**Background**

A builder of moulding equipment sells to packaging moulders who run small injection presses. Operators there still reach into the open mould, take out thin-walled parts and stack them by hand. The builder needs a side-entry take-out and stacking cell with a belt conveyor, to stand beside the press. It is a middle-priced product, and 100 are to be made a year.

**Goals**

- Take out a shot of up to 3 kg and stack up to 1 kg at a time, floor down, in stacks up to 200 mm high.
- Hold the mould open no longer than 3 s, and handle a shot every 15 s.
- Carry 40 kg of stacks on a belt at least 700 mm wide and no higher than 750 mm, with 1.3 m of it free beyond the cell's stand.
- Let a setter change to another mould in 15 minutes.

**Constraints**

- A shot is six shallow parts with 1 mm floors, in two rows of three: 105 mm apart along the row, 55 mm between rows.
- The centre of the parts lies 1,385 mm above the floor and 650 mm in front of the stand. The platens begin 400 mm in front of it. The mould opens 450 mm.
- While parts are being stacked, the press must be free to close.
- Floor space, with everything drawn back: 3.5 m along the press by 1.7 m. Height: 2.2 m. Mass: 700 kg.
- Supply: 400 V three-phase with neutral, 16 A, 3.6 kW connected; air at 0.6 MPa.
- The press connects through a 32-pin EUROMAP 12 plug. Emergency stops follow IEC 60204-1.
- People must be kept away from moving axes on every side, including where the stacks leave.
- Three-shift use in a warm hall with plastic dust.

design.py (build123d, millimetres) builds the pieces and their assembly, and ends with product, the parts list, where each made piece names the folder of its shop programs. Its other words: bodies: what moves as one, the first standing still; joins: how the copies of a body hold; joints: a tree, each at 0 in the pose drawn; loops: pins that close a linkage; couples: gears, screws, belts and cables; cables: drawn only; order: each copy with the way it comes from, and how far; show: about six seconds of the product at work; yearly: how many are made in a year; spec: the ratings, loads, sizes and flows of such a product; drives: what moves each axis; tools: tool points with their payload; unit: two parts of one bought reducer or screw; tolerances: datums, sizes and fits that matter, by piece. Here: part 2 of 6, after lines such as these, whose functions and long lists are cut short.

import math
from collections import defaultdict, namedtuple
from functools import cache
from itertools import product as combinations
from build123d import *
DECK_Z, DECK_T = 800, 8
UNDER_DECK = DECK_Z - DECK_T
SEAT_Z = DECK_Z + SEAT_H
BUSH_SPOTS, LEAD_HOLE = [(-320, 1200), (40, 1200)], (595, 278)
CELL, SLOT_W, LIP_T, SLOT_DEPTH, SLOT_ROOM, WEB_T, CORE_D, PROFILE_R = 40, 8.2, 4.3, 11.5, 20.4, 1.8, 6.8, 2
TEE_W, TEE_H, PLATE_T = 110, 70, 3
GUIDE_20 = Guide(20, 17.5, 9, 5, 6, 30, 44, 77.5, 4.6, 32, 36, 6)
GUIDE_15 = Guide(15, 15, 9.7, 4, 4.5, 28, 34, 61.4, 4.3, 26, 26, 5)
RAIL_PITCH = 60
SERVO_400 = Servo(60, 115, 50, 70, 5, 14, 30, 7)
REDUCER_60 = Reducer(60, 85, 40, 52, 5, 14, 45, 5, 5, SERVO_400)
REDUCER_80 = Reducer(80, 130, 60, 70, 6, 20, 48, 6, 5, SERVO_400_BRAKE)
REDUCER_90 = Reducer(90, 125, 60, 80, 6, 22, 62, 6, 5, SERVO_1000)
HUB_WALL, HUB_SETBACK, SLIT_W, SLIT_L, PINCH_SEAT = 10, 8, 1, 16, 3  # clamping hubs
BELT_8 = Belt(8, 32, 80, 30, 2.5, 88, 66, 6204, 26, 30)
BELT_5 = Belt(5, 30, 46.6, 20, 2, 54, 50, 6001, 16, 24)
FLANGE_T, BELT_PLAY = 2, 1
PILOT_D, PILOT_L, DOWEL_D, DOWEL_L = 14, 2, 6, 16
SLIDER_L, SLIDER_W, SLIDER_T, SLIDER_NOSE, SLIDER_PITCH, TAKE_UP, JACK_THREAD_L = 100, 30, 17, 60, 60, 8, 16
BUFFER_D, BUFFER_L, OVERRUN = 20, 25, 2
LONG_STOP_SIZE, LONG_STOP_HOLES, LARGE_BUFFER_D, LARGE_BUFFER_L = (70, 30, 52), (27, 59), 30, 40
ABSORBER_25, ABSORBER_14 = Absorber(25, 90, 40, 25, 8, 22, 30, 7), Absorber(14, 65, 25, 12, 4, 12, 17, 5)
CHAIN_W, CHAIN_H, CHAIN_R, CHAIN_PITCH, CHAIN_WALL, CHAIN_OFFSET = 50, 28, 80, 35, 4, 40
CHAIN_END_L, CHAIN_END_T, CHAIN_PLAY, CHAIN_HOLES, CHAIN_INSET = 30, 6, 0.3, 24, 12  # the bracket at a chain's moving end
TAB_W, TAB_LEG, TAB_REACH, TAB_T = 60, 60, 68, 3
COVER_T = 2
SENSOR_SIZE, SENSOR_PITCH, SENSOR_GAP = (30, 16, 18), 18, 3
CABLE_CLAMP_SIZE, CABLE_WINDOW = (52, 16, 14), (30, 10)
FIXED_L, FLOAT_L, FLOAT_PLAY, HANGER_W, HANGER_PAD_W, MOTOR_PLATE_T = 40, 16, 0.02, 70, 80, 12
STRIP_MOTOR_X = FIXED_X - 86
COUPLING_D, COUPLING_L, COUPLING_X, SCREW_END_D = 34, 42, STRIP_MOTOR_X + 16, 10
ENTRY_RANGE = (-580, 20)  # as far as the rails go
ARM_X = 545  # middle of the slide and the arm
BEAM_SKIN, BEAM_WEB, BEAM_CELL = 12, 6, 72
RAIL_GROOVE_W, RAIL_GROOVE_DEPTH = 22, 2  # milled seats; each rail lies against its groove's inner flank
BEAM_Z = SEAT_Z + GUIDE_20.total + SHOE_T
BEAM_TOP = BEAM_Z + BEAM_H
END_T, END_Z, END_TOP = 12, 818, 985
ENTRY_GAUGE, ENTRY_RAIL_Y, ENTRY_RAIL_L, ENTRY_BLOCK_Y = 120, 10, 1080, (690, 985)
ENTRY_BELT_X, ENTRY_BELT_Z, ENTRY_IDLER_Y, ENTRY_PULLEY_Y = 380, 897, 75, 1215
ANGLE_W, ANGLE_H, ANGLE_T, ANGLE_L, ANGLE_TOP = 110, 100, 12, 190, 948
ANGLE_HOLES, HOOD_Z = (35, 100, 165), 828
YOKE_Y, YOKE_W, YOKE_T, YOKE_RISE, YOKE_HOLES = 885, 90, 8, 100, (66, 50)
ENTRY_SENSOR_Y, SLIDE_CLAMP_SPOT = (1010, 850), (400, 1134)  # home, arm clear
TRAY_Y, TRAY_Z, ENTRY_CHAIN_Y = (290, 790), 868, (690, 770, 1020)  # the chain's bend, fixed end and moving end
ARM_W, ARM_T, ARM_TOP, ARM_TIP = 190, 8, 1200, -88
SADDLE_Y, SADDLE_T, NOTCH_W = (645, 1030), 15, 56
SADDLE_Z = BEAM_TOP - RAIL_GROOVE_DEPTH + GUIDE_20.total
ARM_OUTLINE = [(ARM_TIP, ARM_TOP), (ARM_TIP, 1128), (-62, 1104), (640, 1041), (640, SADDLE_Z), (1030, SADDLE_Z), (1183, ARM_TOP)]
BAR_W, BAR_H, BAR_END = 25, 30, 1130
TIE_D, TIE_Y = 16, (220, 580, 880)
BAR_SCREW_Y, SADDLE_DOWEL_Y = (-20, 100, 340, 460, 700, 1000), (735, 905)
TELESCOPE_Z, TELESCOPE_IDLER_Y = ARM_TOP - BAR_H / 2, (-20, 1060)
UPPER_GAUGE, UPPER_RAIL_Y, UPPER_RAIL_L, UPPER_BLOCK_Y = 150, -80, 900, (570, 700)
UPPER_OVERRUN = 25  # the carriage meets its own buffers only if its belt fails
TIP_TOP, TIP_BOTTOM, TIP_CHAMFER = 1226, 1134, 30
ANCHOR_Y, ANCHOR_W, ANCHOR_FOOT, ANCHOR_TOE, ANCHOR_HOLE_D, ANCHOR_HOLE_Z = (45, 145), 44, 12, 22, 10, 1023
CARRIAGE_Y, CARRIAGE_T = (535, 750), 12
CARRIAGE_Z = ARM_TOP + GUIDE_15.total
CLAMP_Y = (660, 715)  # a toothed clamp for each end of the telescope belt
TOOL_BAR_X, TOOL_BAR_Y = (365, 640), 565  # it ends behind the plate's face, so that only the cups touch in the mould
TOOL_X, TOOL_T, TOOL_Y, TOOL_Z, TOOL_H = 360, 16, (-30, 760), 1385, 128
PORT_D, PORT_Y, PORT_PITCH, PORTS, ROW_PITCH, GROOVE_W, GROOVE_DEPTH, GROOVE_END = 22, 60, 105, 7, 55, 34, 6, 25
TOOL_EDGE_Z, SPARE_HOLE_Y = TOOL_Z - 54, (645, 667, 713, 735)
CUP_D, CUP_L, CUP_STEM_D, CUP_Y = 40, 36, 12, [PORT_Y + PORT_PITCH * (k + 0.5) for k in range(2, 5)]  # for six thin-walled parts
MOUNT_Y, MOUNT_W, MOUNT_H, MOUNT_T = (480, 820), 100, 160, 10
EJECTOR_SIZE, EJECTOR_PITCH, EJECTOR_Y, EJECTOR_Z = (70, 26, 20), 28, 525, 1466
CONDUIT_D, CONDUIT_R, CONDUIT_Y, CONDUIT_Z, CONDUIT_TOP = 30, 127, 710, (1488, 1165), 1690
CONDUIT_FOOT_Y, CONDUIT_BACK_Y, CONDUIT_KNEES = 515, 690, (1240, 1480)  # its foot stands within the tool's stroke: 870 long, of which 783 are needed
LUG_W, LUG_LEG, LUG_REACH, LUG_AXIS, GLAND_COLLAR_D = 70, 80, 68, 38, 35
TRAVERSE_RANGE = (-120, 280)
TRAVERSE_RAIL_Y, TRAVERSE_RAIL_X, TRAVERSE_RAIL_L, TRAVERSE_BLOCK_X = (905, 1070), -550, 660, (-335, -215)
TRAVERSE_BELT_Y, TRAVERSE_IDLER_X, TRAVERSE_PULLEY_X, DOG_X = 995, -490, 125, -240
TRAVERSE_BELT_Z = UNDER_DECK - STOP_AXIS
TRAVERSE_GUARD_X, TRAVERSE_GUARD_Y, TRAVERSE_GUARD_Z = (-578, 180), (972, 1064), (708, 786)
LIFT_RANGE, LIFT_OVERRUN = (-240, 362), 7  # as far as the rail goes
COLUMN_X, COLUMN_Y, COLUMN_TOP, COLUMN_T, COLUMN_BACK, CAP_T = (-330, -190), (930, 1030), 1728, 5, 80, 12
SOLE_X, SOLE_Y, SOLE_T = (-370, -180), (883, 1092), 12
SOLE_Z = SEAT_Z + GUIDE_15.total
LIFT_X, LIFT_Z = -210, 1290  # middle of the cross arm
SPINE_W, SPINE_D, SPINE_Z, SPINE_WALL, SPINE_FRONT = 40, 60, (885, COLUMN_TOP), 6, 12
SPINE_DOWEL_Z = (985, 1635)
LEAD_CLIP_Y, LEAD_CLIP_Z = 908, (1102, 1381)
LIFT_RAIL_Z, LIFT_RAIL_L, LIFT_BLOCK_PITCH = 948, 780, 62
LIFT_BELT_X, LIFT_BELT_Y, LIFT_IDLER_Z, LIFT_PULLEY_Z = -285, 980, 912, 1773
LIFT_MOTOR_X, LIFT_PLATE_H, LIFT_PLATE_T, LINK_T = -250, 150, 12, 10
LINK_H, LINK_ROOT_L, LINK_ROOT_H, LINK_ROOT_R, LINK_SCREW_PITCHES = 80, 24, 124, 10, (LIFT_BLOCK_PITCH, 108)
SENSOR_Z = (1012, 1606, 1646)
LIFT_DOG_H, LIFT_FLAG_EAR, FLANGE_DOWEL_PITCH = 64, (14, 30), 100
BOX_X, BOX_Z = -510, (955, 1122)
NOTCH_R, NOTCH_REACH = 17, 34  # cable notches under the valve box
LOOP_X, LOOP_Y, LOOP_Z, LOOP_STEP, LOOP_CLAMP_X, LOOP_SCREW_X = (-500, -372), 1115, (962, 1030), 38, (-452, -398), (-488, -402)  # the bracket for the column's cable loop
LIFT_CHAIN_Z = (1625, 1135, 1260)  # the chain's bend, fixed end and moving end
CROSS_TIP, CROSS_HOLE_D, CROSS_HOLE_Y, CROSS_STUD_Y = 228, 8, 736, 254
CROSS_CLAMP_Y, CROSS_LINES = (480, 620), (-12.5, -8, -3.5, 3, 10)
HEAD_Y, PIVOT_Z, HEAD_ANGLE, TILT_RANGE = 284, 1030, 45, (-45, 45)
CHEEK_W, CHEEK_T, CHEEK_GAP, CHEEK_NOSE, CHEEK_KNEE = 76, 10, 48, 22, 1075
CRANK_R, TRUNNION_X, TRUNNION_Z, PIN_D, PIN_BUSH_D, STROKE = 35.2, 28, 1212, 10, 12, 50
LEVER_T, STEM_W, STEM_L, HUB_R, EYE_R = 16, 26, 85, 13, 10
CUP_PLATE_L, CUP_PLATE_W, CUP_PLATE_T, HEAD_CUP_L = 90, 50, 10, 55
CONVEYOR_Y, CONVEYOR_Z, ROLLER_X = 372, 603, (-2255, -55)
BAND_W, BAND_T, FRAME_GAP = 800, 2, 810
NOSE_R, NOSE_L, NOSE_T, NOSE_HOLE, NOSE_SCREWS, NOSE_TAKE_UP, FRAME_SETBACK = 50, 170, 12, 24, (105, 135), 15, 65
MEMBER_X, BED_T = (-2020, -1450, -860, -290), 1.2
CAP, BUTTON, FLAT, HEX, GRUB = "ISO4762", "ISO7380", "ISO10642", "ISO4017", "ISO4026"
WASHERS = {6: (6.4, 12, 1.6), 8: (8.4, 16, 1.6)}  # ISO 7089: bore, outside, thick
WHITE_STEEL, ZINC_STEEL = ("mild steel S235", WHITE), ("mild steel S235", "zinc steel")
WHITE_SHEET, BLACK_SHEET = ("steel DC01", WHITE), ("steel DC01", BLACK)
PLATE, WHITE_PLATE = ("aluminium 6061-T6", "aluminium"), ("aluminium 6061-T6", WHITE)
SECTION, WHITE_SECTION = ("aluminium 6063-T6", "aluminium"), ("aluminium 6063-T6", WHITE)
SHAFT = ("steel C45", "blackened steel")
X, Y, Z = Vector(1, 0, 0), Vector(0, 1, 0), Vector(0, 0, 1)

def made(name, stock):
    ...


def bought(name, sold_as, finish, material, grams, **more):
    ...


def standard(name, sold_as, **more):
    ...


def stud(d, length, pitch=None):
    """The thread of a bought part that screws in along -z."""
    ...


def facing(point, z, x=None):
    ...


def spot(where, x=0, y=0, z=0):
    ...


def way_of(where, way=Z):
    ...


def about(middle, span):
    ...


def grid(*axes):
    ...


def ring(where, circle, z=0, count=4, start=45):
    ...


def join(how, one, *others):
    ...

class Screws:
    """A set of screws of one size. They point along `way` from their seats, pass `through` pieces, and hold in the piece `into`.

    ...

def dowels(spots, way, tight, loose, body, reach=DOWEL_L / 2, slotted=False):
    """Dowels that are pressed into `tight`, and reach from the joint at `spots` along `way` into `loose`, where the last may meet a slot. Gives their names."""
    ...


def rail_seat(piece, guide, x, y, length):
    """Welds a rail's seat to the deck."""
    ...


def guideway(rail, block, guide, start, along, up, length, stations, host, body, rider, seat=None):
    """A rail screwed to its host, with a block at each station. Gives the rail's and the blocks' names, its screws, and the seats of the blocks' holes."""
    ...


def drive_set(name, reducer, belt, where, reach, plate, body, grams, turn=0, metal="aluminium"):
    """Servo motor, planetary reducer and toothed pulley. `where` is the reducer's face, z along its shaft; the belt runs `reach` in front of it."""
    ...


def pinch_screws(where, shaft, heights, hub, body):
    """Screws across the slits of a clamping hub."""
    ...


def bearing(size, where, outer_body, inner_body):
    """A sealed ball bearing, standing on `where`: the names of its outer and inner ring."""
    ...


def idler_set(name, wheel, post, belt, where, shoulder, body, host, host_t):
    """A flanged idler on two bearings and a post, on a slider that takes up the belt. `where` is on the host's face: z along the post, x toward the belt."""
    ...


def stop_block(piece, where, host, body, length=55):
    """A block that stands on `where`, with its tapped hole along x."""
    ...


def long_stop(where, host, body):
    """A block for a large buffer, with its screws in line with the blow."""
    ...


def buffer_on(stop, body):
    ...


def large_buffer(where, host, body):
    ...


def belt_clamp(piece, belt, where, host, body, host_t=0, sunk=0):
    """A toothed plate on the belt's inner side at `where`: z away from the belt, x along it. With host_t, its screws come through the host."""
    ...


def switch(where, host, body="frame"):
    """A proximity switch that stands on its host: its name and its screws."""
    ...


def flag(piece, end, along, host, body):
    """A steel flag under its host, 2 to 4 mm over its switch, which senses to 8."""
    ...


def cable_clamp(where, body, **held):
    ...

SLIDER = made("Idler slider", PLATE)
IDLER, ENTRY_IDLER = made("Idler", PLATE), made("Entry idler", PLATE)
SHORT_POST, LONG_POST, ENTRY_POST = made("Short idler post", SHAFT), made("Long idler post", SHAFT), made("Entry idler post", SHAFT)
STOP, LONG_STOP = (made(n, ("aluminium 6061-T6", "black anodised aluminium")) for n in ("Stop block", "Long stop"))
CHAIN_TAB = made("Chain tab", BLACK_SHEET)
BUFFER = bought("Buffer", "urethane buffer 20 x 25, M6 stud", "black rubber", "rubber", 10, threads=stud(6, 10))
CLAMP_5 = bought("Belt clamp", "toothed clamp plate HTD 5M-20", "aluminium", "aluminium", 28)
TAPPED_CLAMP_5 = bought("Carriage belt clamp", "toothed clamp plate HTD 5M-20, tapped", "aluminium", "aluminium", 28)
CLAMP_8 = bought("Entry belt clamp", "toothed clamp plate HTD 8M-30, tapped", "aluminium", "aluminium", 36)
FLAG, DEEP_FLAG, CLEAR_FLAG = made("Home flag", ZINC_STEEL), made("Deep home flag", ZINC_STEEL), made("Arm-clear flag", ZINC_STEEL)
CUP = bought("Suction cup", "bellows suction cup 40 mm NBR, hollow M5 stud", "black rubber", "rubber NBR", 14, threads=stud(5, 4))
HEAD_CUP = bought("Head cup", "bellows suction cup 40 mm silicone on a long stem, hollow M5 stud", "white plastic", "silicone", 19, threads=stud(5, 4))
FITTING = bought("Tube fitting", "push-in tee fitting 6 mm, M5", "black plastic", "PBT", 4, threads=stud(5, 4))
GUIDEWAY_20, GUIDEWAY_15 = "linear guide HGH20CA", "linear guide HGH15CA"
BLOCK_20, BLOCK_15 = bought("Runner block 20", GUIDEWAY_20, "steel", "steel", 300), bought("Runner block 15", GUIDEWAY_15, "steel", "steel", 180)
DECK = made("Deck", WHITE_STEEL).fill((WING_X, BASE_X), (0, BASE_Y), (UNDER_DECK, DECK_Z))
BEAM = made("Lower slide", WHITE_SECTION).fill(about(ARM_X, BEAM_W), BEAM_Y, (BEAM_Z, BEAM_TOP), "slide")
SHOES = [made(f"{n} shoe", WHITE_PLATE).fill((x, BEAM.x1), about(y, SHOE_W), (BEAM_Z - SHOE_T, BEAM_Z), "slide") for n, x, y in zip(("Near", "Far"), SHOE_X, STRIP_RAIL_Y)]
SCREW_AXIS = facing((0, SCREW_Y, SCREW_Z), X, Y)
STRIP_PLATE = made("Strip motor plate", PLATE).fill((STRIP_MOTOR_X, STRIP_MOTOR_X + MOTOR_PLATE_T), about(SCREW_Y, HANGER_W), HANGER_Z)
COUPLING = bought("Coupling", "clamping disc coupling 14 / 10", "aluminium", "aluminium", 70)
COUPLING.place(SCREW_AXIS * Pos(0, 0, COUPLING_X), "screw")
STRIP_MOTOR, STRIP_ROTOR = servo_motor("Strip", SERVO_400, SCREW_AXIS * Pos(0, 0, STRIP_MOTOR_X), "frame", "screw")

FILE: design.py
COUPLING_SCREWS = pinch_screws(COUPLING.places[0], SERVO_400.shaft, (SLIT_L / 2, COUPLING_L - SLIT_L / 2), COUPLING, "screw")
STRIP_MOTOR_SCREWS = Screws(5, 16, X, ring(SCREW_AXIS, SERVO_400.circle, STRIP_MOTOR_X - SERVO_400.flange_t), through=[STRIP_MOTOR], into=STRIP_PLATE)

# ================================================================ Entry axis
FRONT_END = made("Front end plate", WHITE_PLATE).fill((BEAM.x0 - ANGLE_W, BEAM.x1), (BEAM.y0 - END_T, BEAM.y0), (END_Z, END_TOP), "slide")
REAR_END = made("Rear end plate", WHITE_PLATE).fill((BEAM.x0 - ANGLE_W, BEAM.x1), (BEAM.y1, BEAM.y1 + END_T), (BEAM_Z - 2, ANGLE_TOP), "slide")
END_SCREWS = [Screws(6, 25, way, grid([ARM_X - 85, ARM_X, ARM_X + 85], y, (BEAM_Z + BEAM_SKIN / 2, BEAM_TOP - BEAM_SKIN / 2)), "slide", through=[p], into=BEAM, head=FLAT)
              for p, y, way in ((FRONT_END, FRONT_END.y0, Y), (REAR_END, REAR_END.y1, -Y))]
IDLER_ANGLE, DRIVE_ANGLE = (made(n, WHITE_PLATE).fill((BEAM.x0 - ANGLE_W, BEAM.x0), ys, (ANGLE_TOP - ANGLE_H, ANGLE_TOP), "slide")
                            for n, ys in (("Idler angle", (BEAM.y0, BEAM.y0 + ANGLE_L)), ("Drive angle", (BEAM.y1 - ANGLE_L, BEAM.y1))))
ANGLE_SCREWS = [Screws(6, 25, X, grid(BEAM.x0 - ANGLE_T, ys, (BEAM_Z + BEAM_SKIN / 2, BEAM_TOP - BEAM_SKIN / 2)), "slide", through=[p], into=BEAM)
                for p, ys in ((IDLER_ANGLE, [BEAM.y0 + y for y in ANGLE_HOLES]), (DRIVE_ANGLE, [BEAM.y1 - y for y in ANGLE_HOLES]))]
HOOD = made("Pulley hood", BLACK_SHEET).fill((IDLER_ANGLE.x0 - 4, BEAM.x0 - ANGLE_T - 2), (IDLER_ANGLE.y0, IDLER_ANGLE.y1), (HOOD_Z, ANGLE_TOP - ANGLE_T), "slide")
HOOD.place(Pos(HOOD.x0, DRIVE_ANGLE.y0, HOOD_Z), "slide")
HOOD_SCREWS = [Screws(4, 16, -Z, grid(IDLER_ANGLE.x0 + 7, (p.y0 + 12, p.y1 - 12), ANGLE_TOP), "slide", through=[p], into=HOOD, clinch=ANGLE_T + COVER_T) for p in (IDLER_ANGLE, DRIVE_ANGLE)]
ENTRY_DRIVE = drive_set("Entry", REDUCER_90, BELT_8, facing((ENTRY_BELT_X, ENTRY_PULLEY_Y, ANGLE_TOP), -Z, -X), ANGLE_TOP - ENTRY_BELT_Z, DRIVE_ANGLE, "slide", (2900, 200, 450, 1230), metal="steel")
ENTRY_SHOULDER = ANGLE_TOP - ANGLE_T - SLIDER_T - ENTRY_BELT_Z - BELT_8.width / 2 - BELT_PLAY - FLANGE_T
ENTRY_IDLER_SET = idler_set("entry idler", ENTRY_IDLER, ENTRY_POST, BELT_8, facing((ENTRY_BELT_X, ENTRY_IDLER_Y, ANGLE_TOP - ANGLE_T), -Z, Y), ENTRY_SHOULDER, "slide", IDLER_ANGLE, ANGLE_T)
ENTRY_JACK = Screws(6, 45, Y, [(ENTRY_BELT_X, FRONT_END.y0, ANGLE_TOP - ANGLE_T - SLIDER_T / 2)], "slide", through=[FRONT_END], into=SLIDER)
ENTRY_BELT = bought("Entry belt", "timing belt HTD 8M-30, steel-corded polyurethane", "black rubber", "rubber", 330)
ENTRY_BELT.place(facing((ENTRY_BELT_X, ENTRY_IDLER_Y, ENTRY_BELT_Z), Z, Y), "slide")
ENTRY_RAIL = bought("Entry rail", GUIDEWAY_20, "steel", "steel", round(2.2 * ENTRY_RAIL_L))
ENTRY_TRACKS = [guideway(ENTRY_RAIL, BLOCK_20, GUIDE_20, (x, ENTRY_RAIL_Y, BEAM_TOP - RAIL_GROOVE_DEPTH), Y, Z, ENTRY_RAIL_L, [y - ENTRY_RAIL_Y for y in ENTRY_BLOCK_Y], BEAM, "slide", "arm") for x in about(ARM_X, ENTRY_GAUGE)]
NOTCH_Y = ANCHOR_Y[1] + ABSORBER_25.reach + OVERRUN - ENTRY_RANGE[0]
# Home and arm-clear switches under the saddle
ENTRY_SENSOR_X = about(ARM_X, 40)
ENTRY_SENSORS = [switch(facing((x, y, BEAM_TOP), Z, Y), BEAM, "slide") for x, y in zip(ENTRY_SENSOR_X, ENTRY_SENSOR_Y)]
SLIDE_CLAMP = cable_clamp(facing((*SLIDE_CLAMP_SPOT, ANGLE_TOP), Z, Y), "slide", into=DRIVE_ANGLE)
CHAIN_X = ARM_X + ARM_W / 2 + CHAIN_OFFSET
TRAY = made("Chain tray", BLACK_SHEET).fill((BEAM.x1, CHAIN_X + CHAIN_W / 2 + 5), TRAY_Y, (TRAY_Z - COVER_T, TRAY_Z + 45), "slide")
TRAY_SCREWS = Screws(5, 8, -X, grid(BEAM.x1 + COVER_T, (TRAY.y0 + 25, (TRAY.y0 + TRAY.y1) / 2, TRAY.y1 - 25), TRAY.z1 - 9), "slide", through=[TRAY], into=BEAM, head=BUTTON)
ENTRY_CHAIN_SET = "cable chain 20 x 42, radius 80, with end brackets"
ENTRY_CHAIN, ENTRY_CHAIN_END = bought("Entry chain", ENTRY_CHAIN_SET, "black plastic", "PA6", 380), bought("Entry chain end", ENTRY_CHAIN_SET, "black plastic", "PA6", 18)
ENTRY_CHAIN.place(facing((CHAIN_X, ENTRY_CHAIN_Y[0], TRAY_Z + CHAIN_H / 2 + CHAIN_R), X, Y), "slide")
ENTRY_CHAIN_SCREWS = Screws(4, 8, -Z, grid(about(CHAIN_X, CHAIN_HOLES), ENTRY_CHAIN_Y[1] - CHAIN_INSET, TRAY_Z + CHAIN_WALL), "slide", through=[ENTRY_CHAIN], into=TRAY, head=BUTTON, clinch=CHAIN_WALL + COVER_T)

# ================================================================ Arm
ARM_SIDES = about(ARM_X, ARM_W)
SADDLE = made("Arm saddle", PLATE).fill(about(ARM_X, ARM_W - 2 * ARM_T), SADDLE_Y, (SADDLE_Z, SADDLE_Z + SADDLE_T), "arm")
SADDLE_SCREWS = Screws(5, 20, -Z, [p + Z * SADDLE_T for t in ENTRY_TRACKS for p in t.taps], "arm", through=[SADDLE])
ENTRY_FLAGS = [flag(piece, (x, ENTRY_SENSOR_Y[0], SADDLE_Z), -Y, SADDLE, "arm") for piece, x in zip((FLAG, CLEAR_FLAG), ENTRY_SENSOR_X)]
NEAR_SIDE, FAR_SIDE = (made(f"{n} arm side", WHITE_PLATE).fill((x, x + ARM_T), (ARM_TIP, ARM_OUTLINE[-1][0]), (SADDLE_Z, ARM_TOP), "arm") for n, x in (("Near", ARM_SIDES[0]), ("Far", SADDLE.x1)))
NEAR_BAR, FAR_BAR = (made(f"{n} rail bar", WHITE_PLATE).fill((x, x + BAR_W), (ARM_TIP, BAR_END), (ARM_TOP - BAR_H, ARM_TOP), "arm") for n, x in (("Near", SADDLE.x0), ("Far", SADDLE.x1 - BAR_W)))
ARM_TIE = made("Arm tie", PLATE)
for y in TIE_Y:
    ARM_TIE.place(facing((NEAR_BAR.x1, y, TELESCOPE_Z), X), "arm")
SIDES = ((NEAR_SIDE, NEAR_BAR, ARM_SIDES[0], X), (FAR_SIDE, FAR_BAR, ARM_SIDES[1], -X))
SIDE_SCREWS = [Screws(6, 20, way, grid(x, (SADDLE.y0 + 45, SADDLE.y0 + 135, SADDLE.y1 - 90, SADDLE.y1 - 45), SADDLE_Z + SADDLE_T / 2), "arm", through=[side], into=SADDLE, head=BUTTON) for side, bar, x, way in SIDES]
TIE_SCREWS = [Screws(6, 45, way, grid(x, TIE_Y, TELESCOPE_Z), "arm", through=[side, bar], into=ARM_TIE, head=FLAT) for side, bar, x, way in SIDES]
BAR_SCREWS = [Screws(6, 25, way, grid(x, BAR_SCREW_Y, TELESCOPE_Z), "arm", through=[side], into=bar, head=FLAT) for side, bar, x, way in SIDES]
SIDE_DOWELS = [dowels(grid(x + way.X * ARM_T, SADDLE_DOWEL_Y, SADDLE_Z + SADDLE_T / 2), way, side, SADDLE, "arm") for side, bar, x, way in SIDES]
TIP = made("Tip plate", ("aluminium 6061-T6", "#b4b2ae anodised aluminium")).fill(ARM_SIDES, (ARM_TIP - END_T, ARM_TIP), (TIP_BOTTOM, TIP_TOP), "arm")
TIP_SCREWS = [Screws(6, 25, Y, grid((bar.x0 + bar.x1) / 2, TIP.y0, TELESCOPE_Z - 6), "arm", through=[TIP], into=bar) for bar in (NEAR_BAR, FAR_BAR)]
TELESCOPE_SHOULDER = FAR_BAR.x0 - SLIDER_T - ARM_X - BELT_5.width / 2 - BELT_PLAY - FLANGE_T
TELESCOPE_IDLERS = [idler_set(f"{n} idler", IDLER, LONG_POST, BELT_5, facing((FAR_BAR.x0, y, TELESCOPE_Z), -X, way), TELESCOPE_SHOULDER, "arm", FAR_BAR, BAR_W + ARM_T)
                    for n, y, way in (("tip", TELESCOPE_IDLER_Y[0], Y), ("tail", TELESCOPE_IDLER_Y[1], -Y))]
TIP_JACK = Screws(6, 30, Y, [(FAR_BAR.x0 - SLIDER_T / 2, TIP.y0, TELESCOPE_Z)], "arm", through=[TIP], into=SLIDER)
TELESCOPE_BELT = bought("Telescope belt", "timing belt HTD 5M-20, steel-corded polyurethane, by the metre", "black rubber", "rubber", 160)
TELESCOPE_BELT.place(facing((ARM_X, TELESCOPE_IDLER_Y[0], TELESCOPE_Z), X, Y), "arm")
STRAND = BELT_5.outside / 2 + BELT_5.back  # from a pulley's axis to the back of its belt
ANCHOR = made("Belt anchor", ("aluminium 6061-T6", "#c2c8c8 anodised aluminium")).fill(about(ARM_X, ANCHOR_W), (ANCHOR_Y[0] - ANCHOR_TOE, ANCHOR_Y[1] + ANCHOR_TOE), (BEAM_TOP, TELESCOPE_Z - STRAND), "slide")
ANCHOR_SCREWS = Screws(6, 22, -Z, grid(about(ARM_X, 24), (ANCHOR.y0 + 7, ANCHOR.y1 - 7), BEAM_TOP + ANCHOR_FOOT), "slide", through=[ANCHOR], into=BEAM)
ANCHOR_CLAMP = belt_clamp(CLAMP_5, BELT_5, facing((ARM_X, sum(ANCHOR_Y) / 2, ANCHOR.z1 + BELT_5.back), Z, Y), ANCHOR, "slide")
YOKE_FACE = ENTRY_BELT_X - BELT_8.outside / 2 - BELT_8.back
YOKE = made("Belt yoke", WHITE_STEEL).fill((YOKE_FACE - YOKE_T, ARM_SIDES[0]), about(YOKE_Y, YOKE_W), (ENTRY_BELT_Z - 30, SADDLE_Z + YOKE_RISE), "arm")
YOKE_JOINT_Z = YOKE.z1 - 12 - YOKE_HOLES[1] / 2
YOKE_SCREWS = Screws(6, 16, X, grid(ARM_SIDES[0] - YOKE_T, about(YOKE_Y, YOKE_HOLES[0]), about(YOKE_JOINT_Z, YOKE_HOLES[1])), "arm", through=[YOKE], into=NEAR_SIDE)
YOKE_DOWELS = dowels(grid(ARM_SIDES[0], about(YOKE_Y, YOKE_HOLES[0]), YOKE_JOINT_Z), -X, NEAR_SIDE, YOKE, "arm")  # they carry the belt's pull
YOKE_CLAMP = belt_clamp(CLAMP_8, BELT_8, facing((YOKE_FACE + BELT_8.back, YOKE_Y, ENTRY_BELT_Z), X, Y), YOKE, "arm", YOKE_T)
ARM_TAB_AT = facing((ARM_SIDES[1], ENTRY_CHAIN_Y[2] - CHAIN_INSET, TRAY_Z + CHAIN_H + 2 * CHAIN_R + CHAIN_PLAY + CHAIN_END_T), Z, X)
ARM_TAB = CHAIN_TAB.place(ARM_TAB_AT, "arm")
ARM_TAB_SCREWS = Screws(5, 10, -X, [spot(ARM_TAB_AT, TAB_T, y, TAB_LEG - 15) for y in about(0, 30)], "arm", through=[CHAIN_TAB], into=FAR_SIDE)
ENTRY_CHAIN_END.place(ARM_TAB_AT * Pos(CHAIN_OFFSET, 0, 0), "arm")
ENTRY_CHAIN_END_SCREWS = Screws(4, 8, -Z, [spot(ENTRY_CHAIN_END.places[0], x, 0, TAB_T) for x in about(0, CHAIN_HOLES)], "arm", through=[CHAIN_TAB], into=ENTRY_CHAIN_END)
UPPER_RAIL = bought("Upper rail", GUIDEWAY_15, "steel", "steel", round(1.4 * UPPER_RAIL_L))
UPPER_TRACKS = [guideway(UPPER_RAIL, BLOCK_15, GUIDE_15, (x, UPPER_RAIL_Y, ARM_TOP), Y, Z, UPPER_RAIL_L, [y - UPPER_RAIL_Y for y in UPPER_BLOCK_Y], bar, "arm", "tool")
                for x, bar in zip(about(ARM_X, UPPER_GAUGE), (NEAR_BAR, FAR_BAR))]
UPPER_STOPS = [long_stop(facing((x, CARRIAGE_Y[1] + ENTRY_RANGE[1] + UPPER_OVERRUN + LARGE_BUFFER_L, ARM_TOP), Z, Y), bar, "arm") for x, bar in zip(about(ARM_X, UPPER_GAUGE), (NEAR_BAR, FAR_BAR))]
UPPER_BUFFERS = [large_buffer(s.where, LONG_STOP, "arm") for s in UPPER_STOPS]

# ================================================================ Tool carriage and take-out plate
CARRIAGE = made("Tool carriage", PLATE).fill(ARM_SIDES, CARRIAGE_Y, (CARRIAGE_Z, CARRIAGE_Z + CARRIAGE_T), "tool")
CARRIAGE_SCREWS = Screws(4, 12, -Z, [p + Z * (CARRIAGE_T - 4.5) for t in UPPER_TRACKS for p in t.taps], "tool", through=[CARRIAGE], sunk=4.5)
TOOL_DOG = made("Carriage dog", PLATE).fill(about(ARM_X, ANCHOR_W), (CLAMP_Y[0] - BELT_5.clamp / 2, CLAMP_Y[1] + BELT_5.clamp / 2), (TELESCOPE_Z + STRAND, CARRIAGE_Z), "tool")
TOOL_DOG_SCREWS = Screws(6, 22, -Z, grid(ARM_X, CLAMP_Y, CARRIAGE.z1), "tool", through=[CARRIAGE], into=TOOL_DOG)
TOOL_CLAMPS = [belt_clamp(TAPPED_CLAMP_5, BELT_5, facing((ARM_X, y, TOOL_DOG.z0 - BELT_5.back), -Z, Y), TOOL_DOG, "tool", 12, TOOL_DOG.size[2] - 12) for y in CLAMP_Y]
TOOL_BAR = made("Tool bar", SECTION)
TOOL_BAR.place(facing((TOOL_BAR_X[0], TOOL_BAR_Y, CARRIAGE.z1 + CELL / 2), X), "tool")
TOOL_BAR_SCREWS = Screws(8, 40, -Z, grid(about(ARM_X, 80), TOOL_BAR_Y, CARRIAGE.z1 + CELL - SLOT_DEPTH), "tool", through=[TOOL_BAR], into=CARRIAGE, sunk=SLOT_DEPTH)
TOOL = made("Take-out plate", ("aluminium 6061-T6", "#4c4b48 anodised aluminium")).fill((TOOL_X, TOOL_X + TOOL_T), TOOL_Y, about(TOOL_Z, TOOL_H), "tool")
MOUNT = made("Tool mount", WHITE_PLATE).fill((TOOL.x1, TOOL.x1 + MOUNT_W), MOUNT_Y, (CARRIAGE.z1 + CELL, CARRIAGE.z1 + CELL + MOUNT_H), "tool")
MOUNT_BACK = MOUNT.x0 + MOUNT_T
MOUNT_SCREWS = Screws(8, 20, -Z, grid((MOUNT.x0 + 35, MOUNT.x1 - 15), TOOL_BAR_Y, MOUNT.z0 + MOUNT_T), "tool", through=[MOUNT], slot=(MOUNT_T, X))
PILLAR_SPOT = Vector(MOUNT.x1 - 12, sum(UPPER_BLOCK_Y) / 2, CARRIAGE.z1)
PILLAR = made("Mount pillar", PLATE)
PILLAR.place(Pos(PILLAR_SPOT), "tool")
PILLAR_SCREW = Screws(6, 60, -Z, [PILLAR_SPOT + Z * (CELL + MOUNT_T)], "tool", through=[MOUNT], into=CARRIAGE)
# Tool face: four M6 and two 6 mm dowels, one in a hole and one in a slot, so that any plate fits any arm
TOOL_FACE_Y = (PORT_Y + PORT_PITCH * 5, PORT_Y + PORT_PITCH * 6)
TOOL_SCREWS = Screws(6, 20, -X, grid(MOUNT_BACK, (TOOL_FACE_Y[0] - 70, TOOL_FACE_Y[1] - 70), (TOOL_EDGE_Z, TOOL_Z)), "tool", through=[MOUNT], into=TOOL)
TOOL_DOWELS = dowels(grid(TOOL.x1, TOOL_FACE_Y, TOOL_EDGE_Z), -X, MOUNT, TOOL, "tool", DOWEL_L - MOUNT_T, slotted=True)
ROWS = about(TOOL_Z, ROW_PITCH)
TOOL_CUPS = Screws(5, 4, X, grid(TOOL_X + GROOVE_DEPTH, CUP_Y, ROWS), "tool", into=TOOL, kind=CUP)
TOOL_FITTINGS = Screws(5, 4, -X, grid(TOOL.x1, CUP_Y, ROWS), "tool", kind=FITTING, along=Z)
VALVE_PLATE = made("Ejector plate", WHITE_SHEET).fill((MOUNT_BACK, MOUNT_BACK + PLATE_T), about(EJECTOR_Y, EJECTOR_SIZE[0]), (MOUNT.z1 - 16, EJECTOR_Z + 70), "tool")
VALVE_PLATE_SCREWS = Screws(4, 12, -X, grid(VALVE_PLATE.x1, about(EJECTOR_Y, 50), MOUNT.z1 - 8), "tool", through=[VALVE_PLATE], into=MOUNT)
# Each pair of cups has its own ejector, so that the head can take one pair while the others hold
EJECTOR = bought("Vacuum ejectors", "manifold of three vacuum ejectors, each with a 24 V 1.5 W supply valve", "white plastic", "PBT", 170)
EJECTOR.place(facing((MOUNT_BACK, EJECTOR_Y, EJECTOR_Z), -X, -Y), "tool")
EJECTOR_LEVELS = [k * EJECTOR_PITCH for k in range(len(CUP_Y))]
EJECTOR_SCREWS = Screws(3, 25, X, [spot(EJECTOR.places[0], *p) for p in grid(about(0, 50), EJECTOR_LEVELS, EJECTOR_SIZE[2])], "tool", through=[EJECTOR], into=VALVE_PLATE)
MONITOR = bought("Vacuum monitor", "vacuum switch with three ports and a display, 24 V PNP", "white plastic", "PBT", 60)
MONITOR.place(facing((MOUNT.x0, MOUNT.y1 - 28, TOOL.z0 + 2), -X, Z), "tool")
MONITOR_SCREWS = Screws(4, 12, X, [spot(MONITOR.places[0], x, 0, 4) for x in about(0, 52)], "tool", through=[MONITOR], into=MOUNT)
LUG, CONDUIT_END = made("Conduit lug", WHITE_SHEET), bought("Conduit gland", "flanged gland for 30 mm corrugated conduit, with a through-wall collar", "black plastic", "PA6", 20)
LUG_SCREWS, CONDUIT_SCREWS = [], []
for x, y, z, host, body in zip((MOUNT_BACK, ARM_SIDES[1]), (CONDUIT_Y, CONDUIT_FOOT_Y), CONDUIT_Z, (MOUNT, FAR_SIDE), ("tool", "arm")):
    LUG.place(Pos(x, y, z), body), CONDUIT_END.place(Pos(x + LUG_AXIS, y, z), body)
    LUG_SCREWS.append(Screws(5, 10, -X, grid(x + TAB_T, about(y, 40), z - LUG_LEG + 12), body, through=[LUG], into=host))
    CONDUIT_SCREWS.append(Screws(4, 10, -Z, grid(x + LUG_AXIS, about(y, 50), z + 4), body, through=[CONDUIT_END], into=LUG, clinch=4 + TAB_T))

# ================================================================ Stacker traverse
TRAVERSE_RAIL = bought("Traverse rail", GUIDEWAY_15, "steel", "steel", round(1.4 * TRAVERSE_RAIL_L))
TRAVERSE_SEAT = made("Traverse rail seat", WHITE_STEEL)
TRAVERSE_TRACKS = [guideway(TRAVERSE_RAIL, BLOCK_15, GUIDE_15, (TRAVERSE_RAIL_X, y, SEAT_Z), X, Z, TRAVERSE_RAIL_L, [x - TRAVERSE_RAIL_X for x in TRAVERSE_BLOCK_X], DECK, "frame", "column",
                            rail_seat(TRAVERSE_SEAT, GUIDE_15, TRAVERSE_RAIL_X, y, TRAVERSE_RAIL_L)) for y in TRAVERSE_RAIL_Y]
TRAVERSE_SENSOR = switch(facing((SOLE_X[0] + TRAVERSE_RANGE[0] + 10, TRAVERSE_BELT_Y - 45, DECK_Z), Z, X), DECK)
STRIP_SENSOR = switch(facing((BEAM.x1 - 10, LEAD_HOLE[1], DECK_Z), Z, X), DECK)
STRIP_FLAG = flag(DEEP_FLAG, (BEAM.x1 - 10, LEAD_HOLE[1], SHOES[0].z0), -X, SHOES[0], "slide")
# Its belt runs under the deck
SHORT_SHOULDER = LIFT_BELT_X - COLUMN_X[0] - COLUMN_T - SLIDER_T - BELT_5.width / 2 - BELT_PLAY - FLANGE_T
PULLEY_REACH = LIFT_MOTOR_X - LIFT_BELT_X
TRAVERSE_PLATE = made("Traverse motor plate", PLATE).fill(about(TRAVERSE_PULLEY_X, 100), (TRAVERSE_BELT_Y + PULLEY_REACH - MOTOR_PLATE_T, TRAVERSE_BELT_Y + PULLEY_REACH), (TRAVERSE_GUARD_Z[0] + COVER_T, UNDER_DECK))
TRAVERSE_GUARD = made("Traverse guard", ("aluminium 5052-H32", "aluminium")).fill(TRAVERSE_GUARD_X, TRAVERSE_GUARD_Y, TRAVERSE_GUARD_Z)
IDLER_FACE_Y = TRAVERSE_BELT_Y + LIFT_BELT_X - COLUMN_X[0] - COLUMN_T
TRAVERSE_IDLER_PLATE = made("Traverse idler plate", PLATE).fill(about(TRAVERSE_IDLER_X, 100), (IDLER_FACE_Y, IDLER_FACE_Y + MOTOR_PLATE_T), (TRAVERSE_PLATE.z0, UNDER_DECK))
TRAVERSE_PLATE_SCREWS = [Screws(6, 25, -Z, grid((p.x0 + 10, p.x1 - 10), (p.y0 + p.y1) / 2, DECK_Z), through=[DECK], into=p, head=FLAT) for p in (TRAVERSE_PLATE, TRAVERSE_IDLER_PLATE)]
TRAVERSE_GUARD_SCREWS = [Screws(5, 12, Z, grid((p.x0 + 10, p.x1 - 10), (p.y0 + p.y1) / 2, TRAVERSE_GUARD.z0), through=[TRAVERSE_GUARD], into=p, head=BUTTON) for p in (TRAVERSE_PLATE, TRAVERSE_IDLER_PLATE)]
TRAVERSE_DRIVE = drive_set("Traverse", REDUCER_60, BELT_5, facing((TRAVERSE_PULLEY_X, TRAVERSE_PLATE.y1, TRAVERSE_BELT_Z), -Y, -Z), PULLEY_REACH, TRAVERSE_PLATE, "frame", (850, 60, 130, 95), 90)
TRAVERSE_IDLER = idler_set("traverse idler", IDLER, SHORT_POST, BELT_5, facing((TRAVERSE_IDLER_X, IDLER_FACE_Y, TRAVERSE_BELT_Z), -Y, X), SHORT_SHOULDER, "frame", TRAVERSE_IDLER_PLATE, MOTOR_PLATE_T)
JACK_BLOCK = stop_block(STOP, facing((TRAVERSE_IDLER_PLATE.x1 + 5, IDLER_FACE_Y - SLIDER_T / 2, UNDER_DECK), -Z, X), DECK, "frame")
TRAVERSE_JACK = Screws(6, 40, -X, [(TRAVERSE_IDLER_X + SLIDER_L - SLIDER_NOSE + 40, IDLER_FACE_Y - SLIDER_T / 2, TRAVERSE_BELT_Z)], head=HEX)
TRAVERSE_BELT = bought("Traverse belt", "timing belt HTD 5M-20, steel-corded polyurethane, for the traverse", "black rubber", "rubber", 85)
TRAVERSE_BELT.place(facing((TRAVERSE_IDLER_X, TRAVERSE_BELT_Y, TRAVERSE_BELT_Z), Y, X))

# ================================================================ Column: a folded channel welded to a sole and a cap
SOLE = made("Column sole", WHITE_STEEL).fill(SOLE_X, SOLE_Y, (SOLE_Z, SOLE_Z + SOLE_T), "column")
CAP_PLATE = made("Column cap", WHITE_STEEL).fill(COLUMN_X, COLUMN_Y, (COLUMN_TOP - CAP_T, COLUMN_TOP), "column")
COLUMN = made("Column", WHITE_STEEL).fill(COLUMN_X, COLUMN_Y, (SOLE.z1, CAP_PLATE.z0), "column")
LIFT_MOTOR_PLATE = made("Lift motor plate", WHITE_STEEL).fill((LIFT_MOTOR_X - MOTOR_PLATE_T, LIFT_MOTOR_X), about(LIFT_BELT_Y, 90), (COLUMN_TOP, 2 * LIFT_PULLEY_Z - COLUMN_TOP), "column")
join("weld", COLUMN.names[0], SOLE.names[0], CAP_PLATE.names[0]), join("weld", CAP_PLATE.names[0], LIFT_MOTOR_PLATE.names[0])
SOLE_SCREWS = Screws(4, 16, -Z, [p + Z * SOLE_T for t in TRAVERSE_TRACKS for p in t.taps], "column", through=[SOLE])
TRAVERSE_FLAG = flag(DEEP_FLAG, (SOLE.x0, TRAVERSE_BELT_Y - 45, SOLE_Z), X, SOLE, "column")
DOG = made("Traverse dog", PLATE).fill(about(DOG_X, BELT_5.clamp), about(TRAVERSE_BELT_Y, ANCHOR_W), (TRAVERSE_BELT_Z + STRAND, SOLE_Z), "column")
DOG_SCREWS = Screws(6, 25, -Z, grid(about(DOG_X, 30), TRAVERSE_BELT_Y, SOLE.z1), "column", through=[SOLE], into=DOG)
DOG_CLAMP = belt_clamp(CLAMP_5, BELT_5, facing((DOG_X, TRAVERSE_BELT_Y, DOG.z0 - BELT_5.back), -Z, X), DOG, "column")
SPINE = made("Lift spine", SECTION).fill(about(LIFT_X, SPINE_W), (COLUMN.y0 - SPINE_D, COLUMN.y0), SPINE_Z, "column")
SPINE_SCREWS = Screws(5, 60, Y, grid(LIFT_X, SPINE.y0 + 5.5, [LIFT_RAIL_Z + RAIL_PITCH * k for k in (-0.75, *range(2, 13, 2))]), "column", through=[SPINE], into=COLUMN, sunk=5.5)
SPINE_DOWELS = dowels(grid(LIFT_X, COLUMN.y0, SPINE_DOWEL_Z), -Y, COLUMN, SPINE, "column", DOWEL_L - SPINE_WALL)
LIFT_RAIL = bought("Lift rail", GUIDEWAY_15, "blackened steel", "steel", round(1.4 * LIFT_RAIL_L))
LIFT_TRACK = guideway(LIFT_RAIL, BLOCK_15, GUIDE_15, (LIFT_X, SPINE.y0, LIFT_RAIL_Z), Z, -Y, LIFT_RAIL_L, about(LIFT_Z - LIFT_RAIL_Z, LIFT_BLOCK_PITCH), SPINE, "column", "lift")
LIFT_STOP = stop_block(STOP, facing((LIFT_X, SPINE.y0, LIFT_Z - LIFT_PLATE_H / 2 + LIFT_RANGE[0] - LIFT_OVERRUN - BUFFER_L), -Y, -Z), SPINE, "column", 60)
LIFT_BUFFERS = [buffer_on(LIFT_STOP, "column"), Screws(6, 10, Z, [(LIFT_X - 10, COLUMN.y0 + 20, CAP_PLATE.z0)], "column", into=CAP_PLATE, kind=BUFFER)]
LIFT_SENSOR_Y = SPINE.y0 + 26
LIFT_SENSORS = [switch(facing((SPINE.x0, LIFT_SENSOR_Y, z), -X, -Y), SPINE, "column") for z in SENSOR_Z]  # lower limit, home, upper limit; these sense at their front ends
LEAD_CLIP = bought("Lead clip", "screw-on clip for three 3.5 mm leads", "black plastic", "PA6", 1)
for z in LEAD_CLIP_Z:
    LEAD_CLIP.place(facing((SPINE.x0, LEAD_CLIP_Y, z), -X, Y), "column")
LEAD_CLIP_SCREWS = Screws(4, 8, X, [spot(p, z=COVER_T) for p in LEAD_CLIP.places], "column", through=[LEAD_CLIP], into=SPINE, head=BUTTON)
LIFT_DRIVE = drive_set("Lift", REDUCER_80, BELT_5, facing((LIFT_MOTOR_X, LIFT_BELT_Y, LIFT_PULLEY_Z), -X, Z), PULLEY_REACH, LIFT_MOTOR_PLATE, "column", (2000, 150, 320, 85))
LIFT_IDLER = idler_set("lift idler", IDLER, SHORT_POST, BELT_5, facing((COLUMN.x0 + COLUMN_T, LIFT_BELT_Y, LIFT_IDLER_Z), X, Z), SHORT_SHOULDER, "column", COLUMN, COLUMN_T)
LIFT_JACK = Screws(6, 30, Z, [(COLUMN.x0 + COLUMN_T + SLIDER_T / 2, LIFT_BELT_Y, SOLE_Z)], "column", through=[SOLE], into=SLIDER)
LIFT_BELT = bought("Lift belt", "timing belt HTD 5M-20, steel-corded polyurethane, for vertical use", "black rubber", "rubber", 130)
LIFT_BELT.place(facing((LIFT_BELT_X, LIFT_BELT_Y, LIFT_IDLER_Z), X, Z), "column")
TOP_HOOD = made("Lift hood", BLACK_SHEET).fill((COLUMN.x0 + 12, LIFT_MOTOR_X), (LIFT_MOTOR_PLATE.y0 - COVER_T, LIFT_MOTOR_PLATE.y1 + COVER_T), (COLUMN_TOP + 5, LIFT_MOTOR_PLATE.z1 + COVER_T + 0.5), "column")
TOP_HOOD_SCREWS = [Screws(4, 8, way, grid(LIFT_MOTOR_X - MOTOR_PLATE_T / 2, y, about(LIFT_PULLEY_Z, 68)[1:]), "column", through=[TOP_HOOD], into=LIFT_MOTOR_PLATE, head=BUTTON) for y, way in ((TOP_HOOD.y0, Y), (TOP_HOOD.y1, -Y))]
BOX_COVER = made("Valve box cover", BLACK_SHEET).fill((BOX_X, COLUMN.x0 - 0.5), (COLUMN.y0, COLUMN.y1), BOX_Z, "column")
BOX_CHASSIS = made("Valve box chassis", BLACK_SHEET).fill((BOX_X + COVER_T, COLUMN.x0), (COLUMN.y0 + 30, COLUMN.y1), (BOX_Z[0] + 3, BOX_Z[1] - 3), "column")
BOX_SCREWS = Screws(5, 8, X, grid(COLUMN.x0 - COVER_T, LIFT_BELT_Y, (BOX_Z[0] + 25, BOX_Z[1] - 20)), "column", through=[BOX_CHASSIS], into=COLUMN, head=BUTTON)
BOX_COVER_SCREWS = Screws(4, 6, X, grid(BOX_X, LIFT_BELT_Y + 10, (BOX_Z[0] + 25, BOX_Z[1] - 25)), "column", through=[BOX_COVER], into=BOX_CHASSIS, head=BUTTON, clinch=2 * COVER_T)
MANIFOLD = bought("Valve manifold", "manifold with a double-solenoid 5/2 valve and a 3/2 valve, 24 V 2.5 W", "aluminium", "aluminium", 420)
JUNCTION = bought("Sensor junction", "sensor junction box, six M8 ports, 24 V", "black plastic", "PBT", 90)
BOX_BACK = COLUMN.y1 - COVER_T
MANIFOLD.place(facing((BOX_X + 65, BOX_BACK, sum(BOX_Z) / 2), -Y, Z), "column"), JUNCTION.place(facing((BOX_X + 135, BOX_BACK, sum(BOX_Z) / 2), -Y, Z), "column")
BOX_PART_SCREWS = [Screws(4, 8, Y, [spot(p.places[0], x, 0, 4) for x in about(0, 120)], "column", through=[p], into=BOX_CHASSIS, clinch=4 + COVER_T) for p in (MANIFOLD, JUNCTION)]
LOOP_BRACKET = made("Loop bracket", BLACK_SHEET).fill(LOOP_X, (COLUMN.y1, LOOP_Y - CABLE_WINDOW[1] / 2), LOOP_Z, "column")
LOOP_BRACKET_SCREWS = Screws(4, 8, -Y, grid(LOOP_SCREW_X, COLUMN.y1 + COVER_T, LOOP_BRACKET.z1 - 10), "column", through=[LOOP_BRACKET], into=BOX_CHASSIS, head=BUTTON, clinch=2 * COVER_T)
LOOP_CLAMPS = [cable_clamp(facing((x, LOOP_BRACKET.y1, LOOP_BRACKET.z0 + 14), Y, X), "column", into=LOOP_BRACKET, clinch=CABLE_CLAMP_SIZE[2] + COVER_T) for x in LOOP_CLAMP_X]
EDGE_TRIM = bought("Edge trim", "clip-on edge trim for 2 mm sheet, 100 long", "black rubber", "rubber", 4)
for p in (MANIFOLD, JUNCTION):
    join("clamp", EDGE_TRIM.place(Pos(p.places[0].position.X, BOX_COVER.y1 - NOTCH_REACH, BOX_Z[0]), "column"), BOX_COVER.names[0])
LIFT_CHAIN_Y = COLUMN.y1 + CHAIN_OFFSET
LINK_X = COLUMN.x1 + 3
LIFT_CHAIN_X = LINK_X - CHAIN_END_T - CHAIN_PLAY - CHAIN_H / 2 - CHAIN_R
LIFT_CHAIN_SET = "cable chain 20 x 42, radius 80, with end brackets, for the lift"
LIFT_CHAIN, LIFT_CHAIN_END = bought("Lift chain", LIFT_CHAIN_SET, "black plastic", "PA6", 650), bought("Lift chain end", LIFT_CHAIN_SET, "black plastic", "PA6", 18)
LIFT_CHAIN.place(facing((LIFT_CHAIN_X, LIFT_CHAIN_Y, LIFT_CHAIN_Z[0]), Y, -Z), "column")
LIFT_CHAIN_FOOT = LIFT_CHAIN_X - CHAIN_R + CHAIN_H / 2
COLUMN_TAB_AT = facing((LIFT_CHAIN_FOOT, COLUMN.y1, LIFT_CHAIN_Z[1] + TAB_W / 2), X, Y)
COLUMN_TAB = CHAIN_TAB.place(COLUMN_TAB_AT, "column")
COLUMN_TAB_SCREWS = Screws(5, 8, -Y, [spot(COLUMN_TAB_AT, TAB_T, y, TAB_LEG - 15) for y in about(0, 30)], "column", through=[CHAIN_TAB], into=COLUMN)
LIFT_CHAIN_SCREWS = Screws(4, 10, X, grid(LIFT_CHAIN_FOOT - CHAIN_WALL, about(LIFT_CHAIN_Y, CHAIN_HOLES), LIFT_CHAIN_Z[1] + CHAIN_INSET), "column", through=[LIFT_CHAIN], into=CHAIN_TAB, head=BUTTON, clinch=CHAIN_WALL + TAB_T)

# ================================================================ Lift carriage, cross arm and hanger
LIFT_FACE = SPINE.y0 - GUIDE_15.total
LIFT_PLATE = made("Lift plate", PLATE).fill((2 * LIFT_X - LINK_X, LINK_X), (LIFT_FACE - LIFT_PLATE_T, LIFT_FACE), about(LIFT_Z, LIFT_PLATE_H), "lift")
LIFT_PLATE_SCREWS = Screws(4, 12, Y, [p - Y * (LIFT_PLATE_T - 4.5) for p in LIFT_TRACK.taps], "lift", through=[LIFT_PLATE], sunk=4.5)
ARM_FLANGE = made("Cross arm flange", WHITE_PLATE).fill((LIFT_PLATE.x0, LIFT_PLATE.x1), (LIFT_PLATE.y0 - 15, LIFT_PLATE.y0), (LIFT_PLATE.z0, LIFT_PLATE.z1), "lift")
ARM_FLANGE_SCREWS = Screws(6, 25, Y, grid(about(LIFT_X, 24), ARM_FLANGE.y0, about(LIFT_Z, LIFT_PLATE_H - 24)), "lift", through=[ARM_FLANGE], into=LIFT_PLATE)
FLANGE_DOWELS = dowels(grid(LIFT_X, LIFT_PLATE.y0, about(LIFT_Z, FLANGE_DOWEL_PITCH)), -Y, LIFT_PLATE, ARM_FLANGE, "lift")
# The flag reaches a limit switch's edge at each end of the range, beyond both working heights
LIFT_FLAG = made("Lift flag", ("steel DC01", "zinc steel")).fill(
    (ARM_FLANGE.x0 - SENSOR_SIZE[2], ARM_FLANGE.x0), (ARM_FLANGE.y0 + 1, LIFT_SENSOR_Y - SENSOR_SIZE[0] / 2 - SENSOR_GAP),
    (SENSOR_Z[0] + SENSOR_SIZE[1] / 2 - LIFT_RANGE[0], SENSOR_Z[2] - SENSOR_SIZE[1] / 2 - LIFT_RANGE[1]), "lift")
LIFT_FLAG_SCREWS = Screws(4, 10, X, grid(ARM_FLANGE.x0 - COVER_T, (ARM_FLANGE.y0 + ARM_FLANGE.y1) / 2, about((LIFT_FLAG.z0 + LIFT_FLAG.z1) / 2, LIFT_FLAG_EAR[1] - 12)), "lift", through=[LIFT_FLAG], into=ARM_FLANGE, head=BUTTON)
CROSS_ARM = made("Cross arm", SECTION)
CROSS_ARM.place(facing((LIFT_X, CROSS_TIP, LIFT_Z), Y, X), "lift")
CROSS_SCREWS = Screws(8, 25, -Y, grid(LIFT_X, ARM_FLANGE.y1 - 8.5, about(LIFT_Z, CELL)), "lift", through=[ARM_FLANGE], into=CROSS_ARM, sunk=8.5)
CROSS_CAP = made("Cross arm cap", WHITE_PLATE).fill(about(LIFT_X, CELL), (CROSS_TIP - 6, CROSS_TIP), about(LIFT_Z, 2 * CELL), "lift")
CROSS_CAP_SCREWS = Screws(8, 20, Y, grid(LIFT_X, CROSS_CAP.y0, about(LIFT_Z, CELL)), "lift", through=[CROSS_CAP], into=CROSS_ARM, head=BUTTON)
CROSS_STUD = Screws(8, 12, X, [(LIFT_X - CELL / 2, CROSS_STUD_Y, LIFT_Z - CELL / 2)], "lift", head=BUTTON, slot=(WASHERS[8][2], Y), washer=True)
LINK = made("Lift link", PLATE).fill((LINK_X, LINK_X + LINK_T), (LIFT_PLATE.y0, LIFT_CHAIN_Y + CHAIN_W / 2), about(LIFT_Z, LINK_ROOT_H), "lift")
LINK_SCREWS = Screws(6, 20, -X, grid(LINK.x1, LIFT_FACE - LIFT_PLATE_T / 2, [z for pitch in LINK_SCREW_PITCHES for z in about(LIFT_Z, pitch)]), "lift", through=[LINK], into=LIFT_PLATE)
LIFT_CHAIN_END.place(facing((LINK_X, LIFT_CHAIN_Y, LIFT_CHAIN_Z[2] + CHAIN_INSET), X, Y), "lift")
LIFT_CHAIN_END_SCREWS = Screws(4, 16, -X, [spot(LIFT_CHAIN_END.places[0], x, 0, LINK_T) for x in about(0, CHAIN_HOLES)], "lift", through=[LINK], into=LIFT_CHAIN_END)
LIFT_DOG = made("Lift dog", PLATE).fill((LIFT_BELT_X - ANCHOR_W / 2, LINK_X), (LIFT_BELT_Y - STRAND - 15, LIFT_BELT_Y - STRAND), about(LIFT_Z, LIFT_DOG_H), "lift")
LIFT_DOG_SCREWS = Screws(6, 20, -X, grid(LINK.x1, (LIFT_DOG.y0 + LIFT_DOG.y1) / 2, about(LIFT_Z, 50)), "lift", through=[LINK], into=LIFT_DOG)
LIFT_CLAMP = belt_clamp(CLAMP_5, BELT_5, facing((LIFT_BELT_X, LIFT_DOG.y1 + BELT_5.back, LIFT_Z), Y, Z), LIFT_DOG, "lift")
CROSS_CLAMPS = [cable_clamp(facing((LIFT_X + CELL / 2, y, LIFT_Z), X, Z), "lift", slot=(CABLE_CLAMP_SIZE[2], Y)) for y in CROSS_CLAMP_Y]
SWITCH = bought("Vacuum switch", "vacuum switch with display, 24 V PNP", "white plastic", "PBT", 45)
CROSS_SWITCH = SWITCH.place(facing((LIFT_X, 415, LIFT_Z + CELL), Z, Y), "lift")
CROSS_SWITCH_SCREWS = Screws(4, 14, -Z, [spot(SWITCH.places[0], x, 0, 4) for x in about(0, 52)], "lift", through=[SWITCH], slot=(4, Y))
HANGER = made("Hanger plate", PLATE).fill(about(LIFT_X, CHEEK_W), about(HEAD_Y, 112), (LIFT_Z - CELL - 12, LIFT_Z - CELL), "lift")
HANGER_BOLTS = Screws(8, 22, Z, grid(LIFT_X, about(HEAD_Y, 88), HANGER.z0), "lift", through=[HANGER], slot=(12, Y))
PIVOT = Vector(LIFT_X, HEAD_Y, PIVOT_Z)
CHEEK = made("Hanger cheek", ("aluminium 6061-T6", "#cfcdc4 anodised aluminium"))
for way in (Y, -Y):
    CHEEK.place(facing(PIVOT + way * CHEEK_GAP / 2, way, Z), "lift")
CHEEK_SCREWS = Screws(5, 20, -Z, grid(about(LIFT_X, 56), about(HEAD_Y, CHEEK_GAP + CHEEK_T), HANGER.z1 - 5.5), "lift", through=[HANGER], into=CHEEK, sunk=5.5)
APRON = made("Hanger cover", ("aluminium 5052-H32", "#cfcdc4 anodised aluminium")).fill((HANGER.x0 - COVER_T, HANGER.x0), about(HEAD_Y, CHEEK_GAP + 2 * CHEEK_T), (CHEEK_KNEE, HANGER.z0), "lift")
APRON_SCREWS = Screws(4, 10, X, grid(APRON.x0, about(HEAD_Y, CHEEK_GAP + CHEEK_T), (CHEEK_KNEE + 15, TRUNNION_Z - 25)), "lift", through=[APRON], into=CHEEK, head=BUTTON)

# ================================================================ Head: x of its frame runs down the stem, z along the pivot
HEAD_AT = facing(PIVOT, -Y, Vector(math.cos(math.radians(HEAD_ANGLE)), 0, -math.sin(math.radians(HEAD_ANGLE))))
STEM = way_of(HEAD_AT, X)
LEVER, CUP_PLATE, PIVOT_SHAFT, SPACER = made("Head lever", PLATE), made("Cup plate", PLATE), made("Pivot shaft", SHAFT), made("Pivot spacer", PLATE)
PIVOT_L = CHEEK_GAP + 2 * CHEEK_T
LEVER.place(HEAD_AT * Pos(0, 0, -LEVER_T / 2), "head"), PIVOT_SHAFT.place(HEAD_AT * Pos(0, 0, -PIVOT_L / 2), "head")
CUP_PLATE_AT = HEAD_AT * facing((STEM_L, 0, 0), X, Y)
CUP_PLATE.place(CUP_PLATE_AT, "head")
PIVOT_BEARINGS = [bearing(6001, p, "lift", "head") for p in CHEEK.places]
for (outer, inner), cheek, where in zip(PIVOT_BEARINGS, CHEEK.names, CHEEK.places):
    join("press", outer, cheek), join("press", inner, PIVOT_SHAFT.names[0])
    SPACER.place(where * Pos(0, 0, (LEVER_T - CHEEK_GAP) / 2), "head")
PIVOT_FLAT = 5.5
PIVOT_GRUB = Screws(5, 8, STEM, [PIVOT - STEM * (PIVOT_FLAT + 8)], "head", into=LEVER, head=GRUB)
CUP_PLATE_SCREWS = Screws(5, 20, -STEM, [spot(CUP_PLATE_AT, x, 0, CUP_PLATE_T) for x in about(0, 14)], "head", through=[CUP_PLATE], into=LEVER)
HEAD_CUPS = Screws(5, 4, -STEM, [spot(CUP_PLATE_AT, x, 0, CUP_PLATE_T) for x in about(0, ROW_PITCH)], "head", into=CUP_PLATE, kind=HEAD_CUP)
INLINE_EJECTOR = bought("Inline ejector", "inline vacuum ejector, 8 mm supply, M5 port", "#3c9a58 plastic", "PA6", 28, threads=stud(5, 4))
HEAD_FITTINGS = [Screws(5, 4, STEM, [spot(CUP_PLATE_AT, x, 0, 0)], "head", kind=kind) for x, kind in zip(about(0, ROW_PITCH), (INLINE_EJECTOR, FITTING))]
CRANK_PIN, TRUNNION = PIVOT + X * CRANK_R, Vector(LIFT_X + TRUNNION_X, HEAD_Y, TRUNNION_Z)
PIN_BUSH = bought("Crank bush", "oiled bronze bush 10 x 12 x 16", "brass", "bronze", 4)
join("press", PIN_BUSH.place(facing(CRANK_PIN - Y * LEVER_T / 2, Y), "head"), LEVER.names[0])
STROKE_WAY, CYLINDER_REACH = (CRANK_PIN - TRUNNION).normalized(), (CRANK_PIN - TRUNNION).length
AIR_CYLINDER = "compact air cylinder 32 x 50 with rear eye, rod fork, end cushions and two reed switches"
BARREL, ROD = bought("Tilt cylinder", AIR_CYLINDER, "aluminium", "aluminium", 400), bought("Tilt rod", AIR_CYLINDER, "steel", "steel", 170)
BARREL.place(facing(TRUNNION, STROKE_WAY, Y), "barrel"), ROD.place(facing(TRUNNION, STROKE_WAY, Y), "rod")
TRUNNION_PIN, FORK_PIN = made("Trunnion pin", SHAFT), made("Fork pin", SHAFT)
FORK_W = 2 * LEVER_T
TRUNNION_PIN.place(facing(TRUNNION - Y * CHEEK_GAP / 2, Y), "lift"), FORK_PIN.place(facing(CRANK_PIN - Y * FORK_W / 2, Y), "rod")
TRUNNION_SCREWS = [Screws(5, 20, way, [TRUNNION - way * PIVOT_L / 2], "lift", through=[CHEEK], into=TRUNNION_PIN, head=BUTTON) for way in (Y, -Y)]
E_CLIP = standard("E-clip", "DIN6799 8")
E_CLIP.place(facing(CRANK_PIN + Y * (FORK_W / 2 + 0.2), Y, Z), "rod")

# ================================================================ Conveyor
FRAME_X = (ROLLER_X[0] + FRAME_SETBACK, ROLLER_X[1] - FRAME_SETBACK)
FRAME_Y, FRAME_TOP, FRAME_BOTTOM = about(CONVEYOR_Y, FRAME_GAP + CELL), CONVEYOR_Z + CELL, CONVEYOR_Z - CELL
OUTWARD = ((FRAME_Y[0], -Y), (FRAME_Y[1], Y))  # each side's middle plane, and its way out
SIDE_RAIL, BED_MEMBER, BELT_GUIDE = made("Conveyor side rail", SECTION), made("Bed member", SECTION), made("Belt guide", ("aluminium 6063-T6", "#e6e6ea anodised aluminium"))
BED = made("Slider bed", ("galvanised steel DX51D", "zinc steel")).fill(FRAME_X, about(CONVEYOR_Y, FRAME_GAP + 2 * CELL), (FRAME_TOP, FRAME_TOP + BED_T))
MEMBER_SCREWS, GUIDE_SCREWS = [], []
for x in MEMBER_X:
    BED_MEMBER.place(facing((x, FRAME_Y[0] + CELL / 2, FRAME_TOP - CELL / 2), Y))
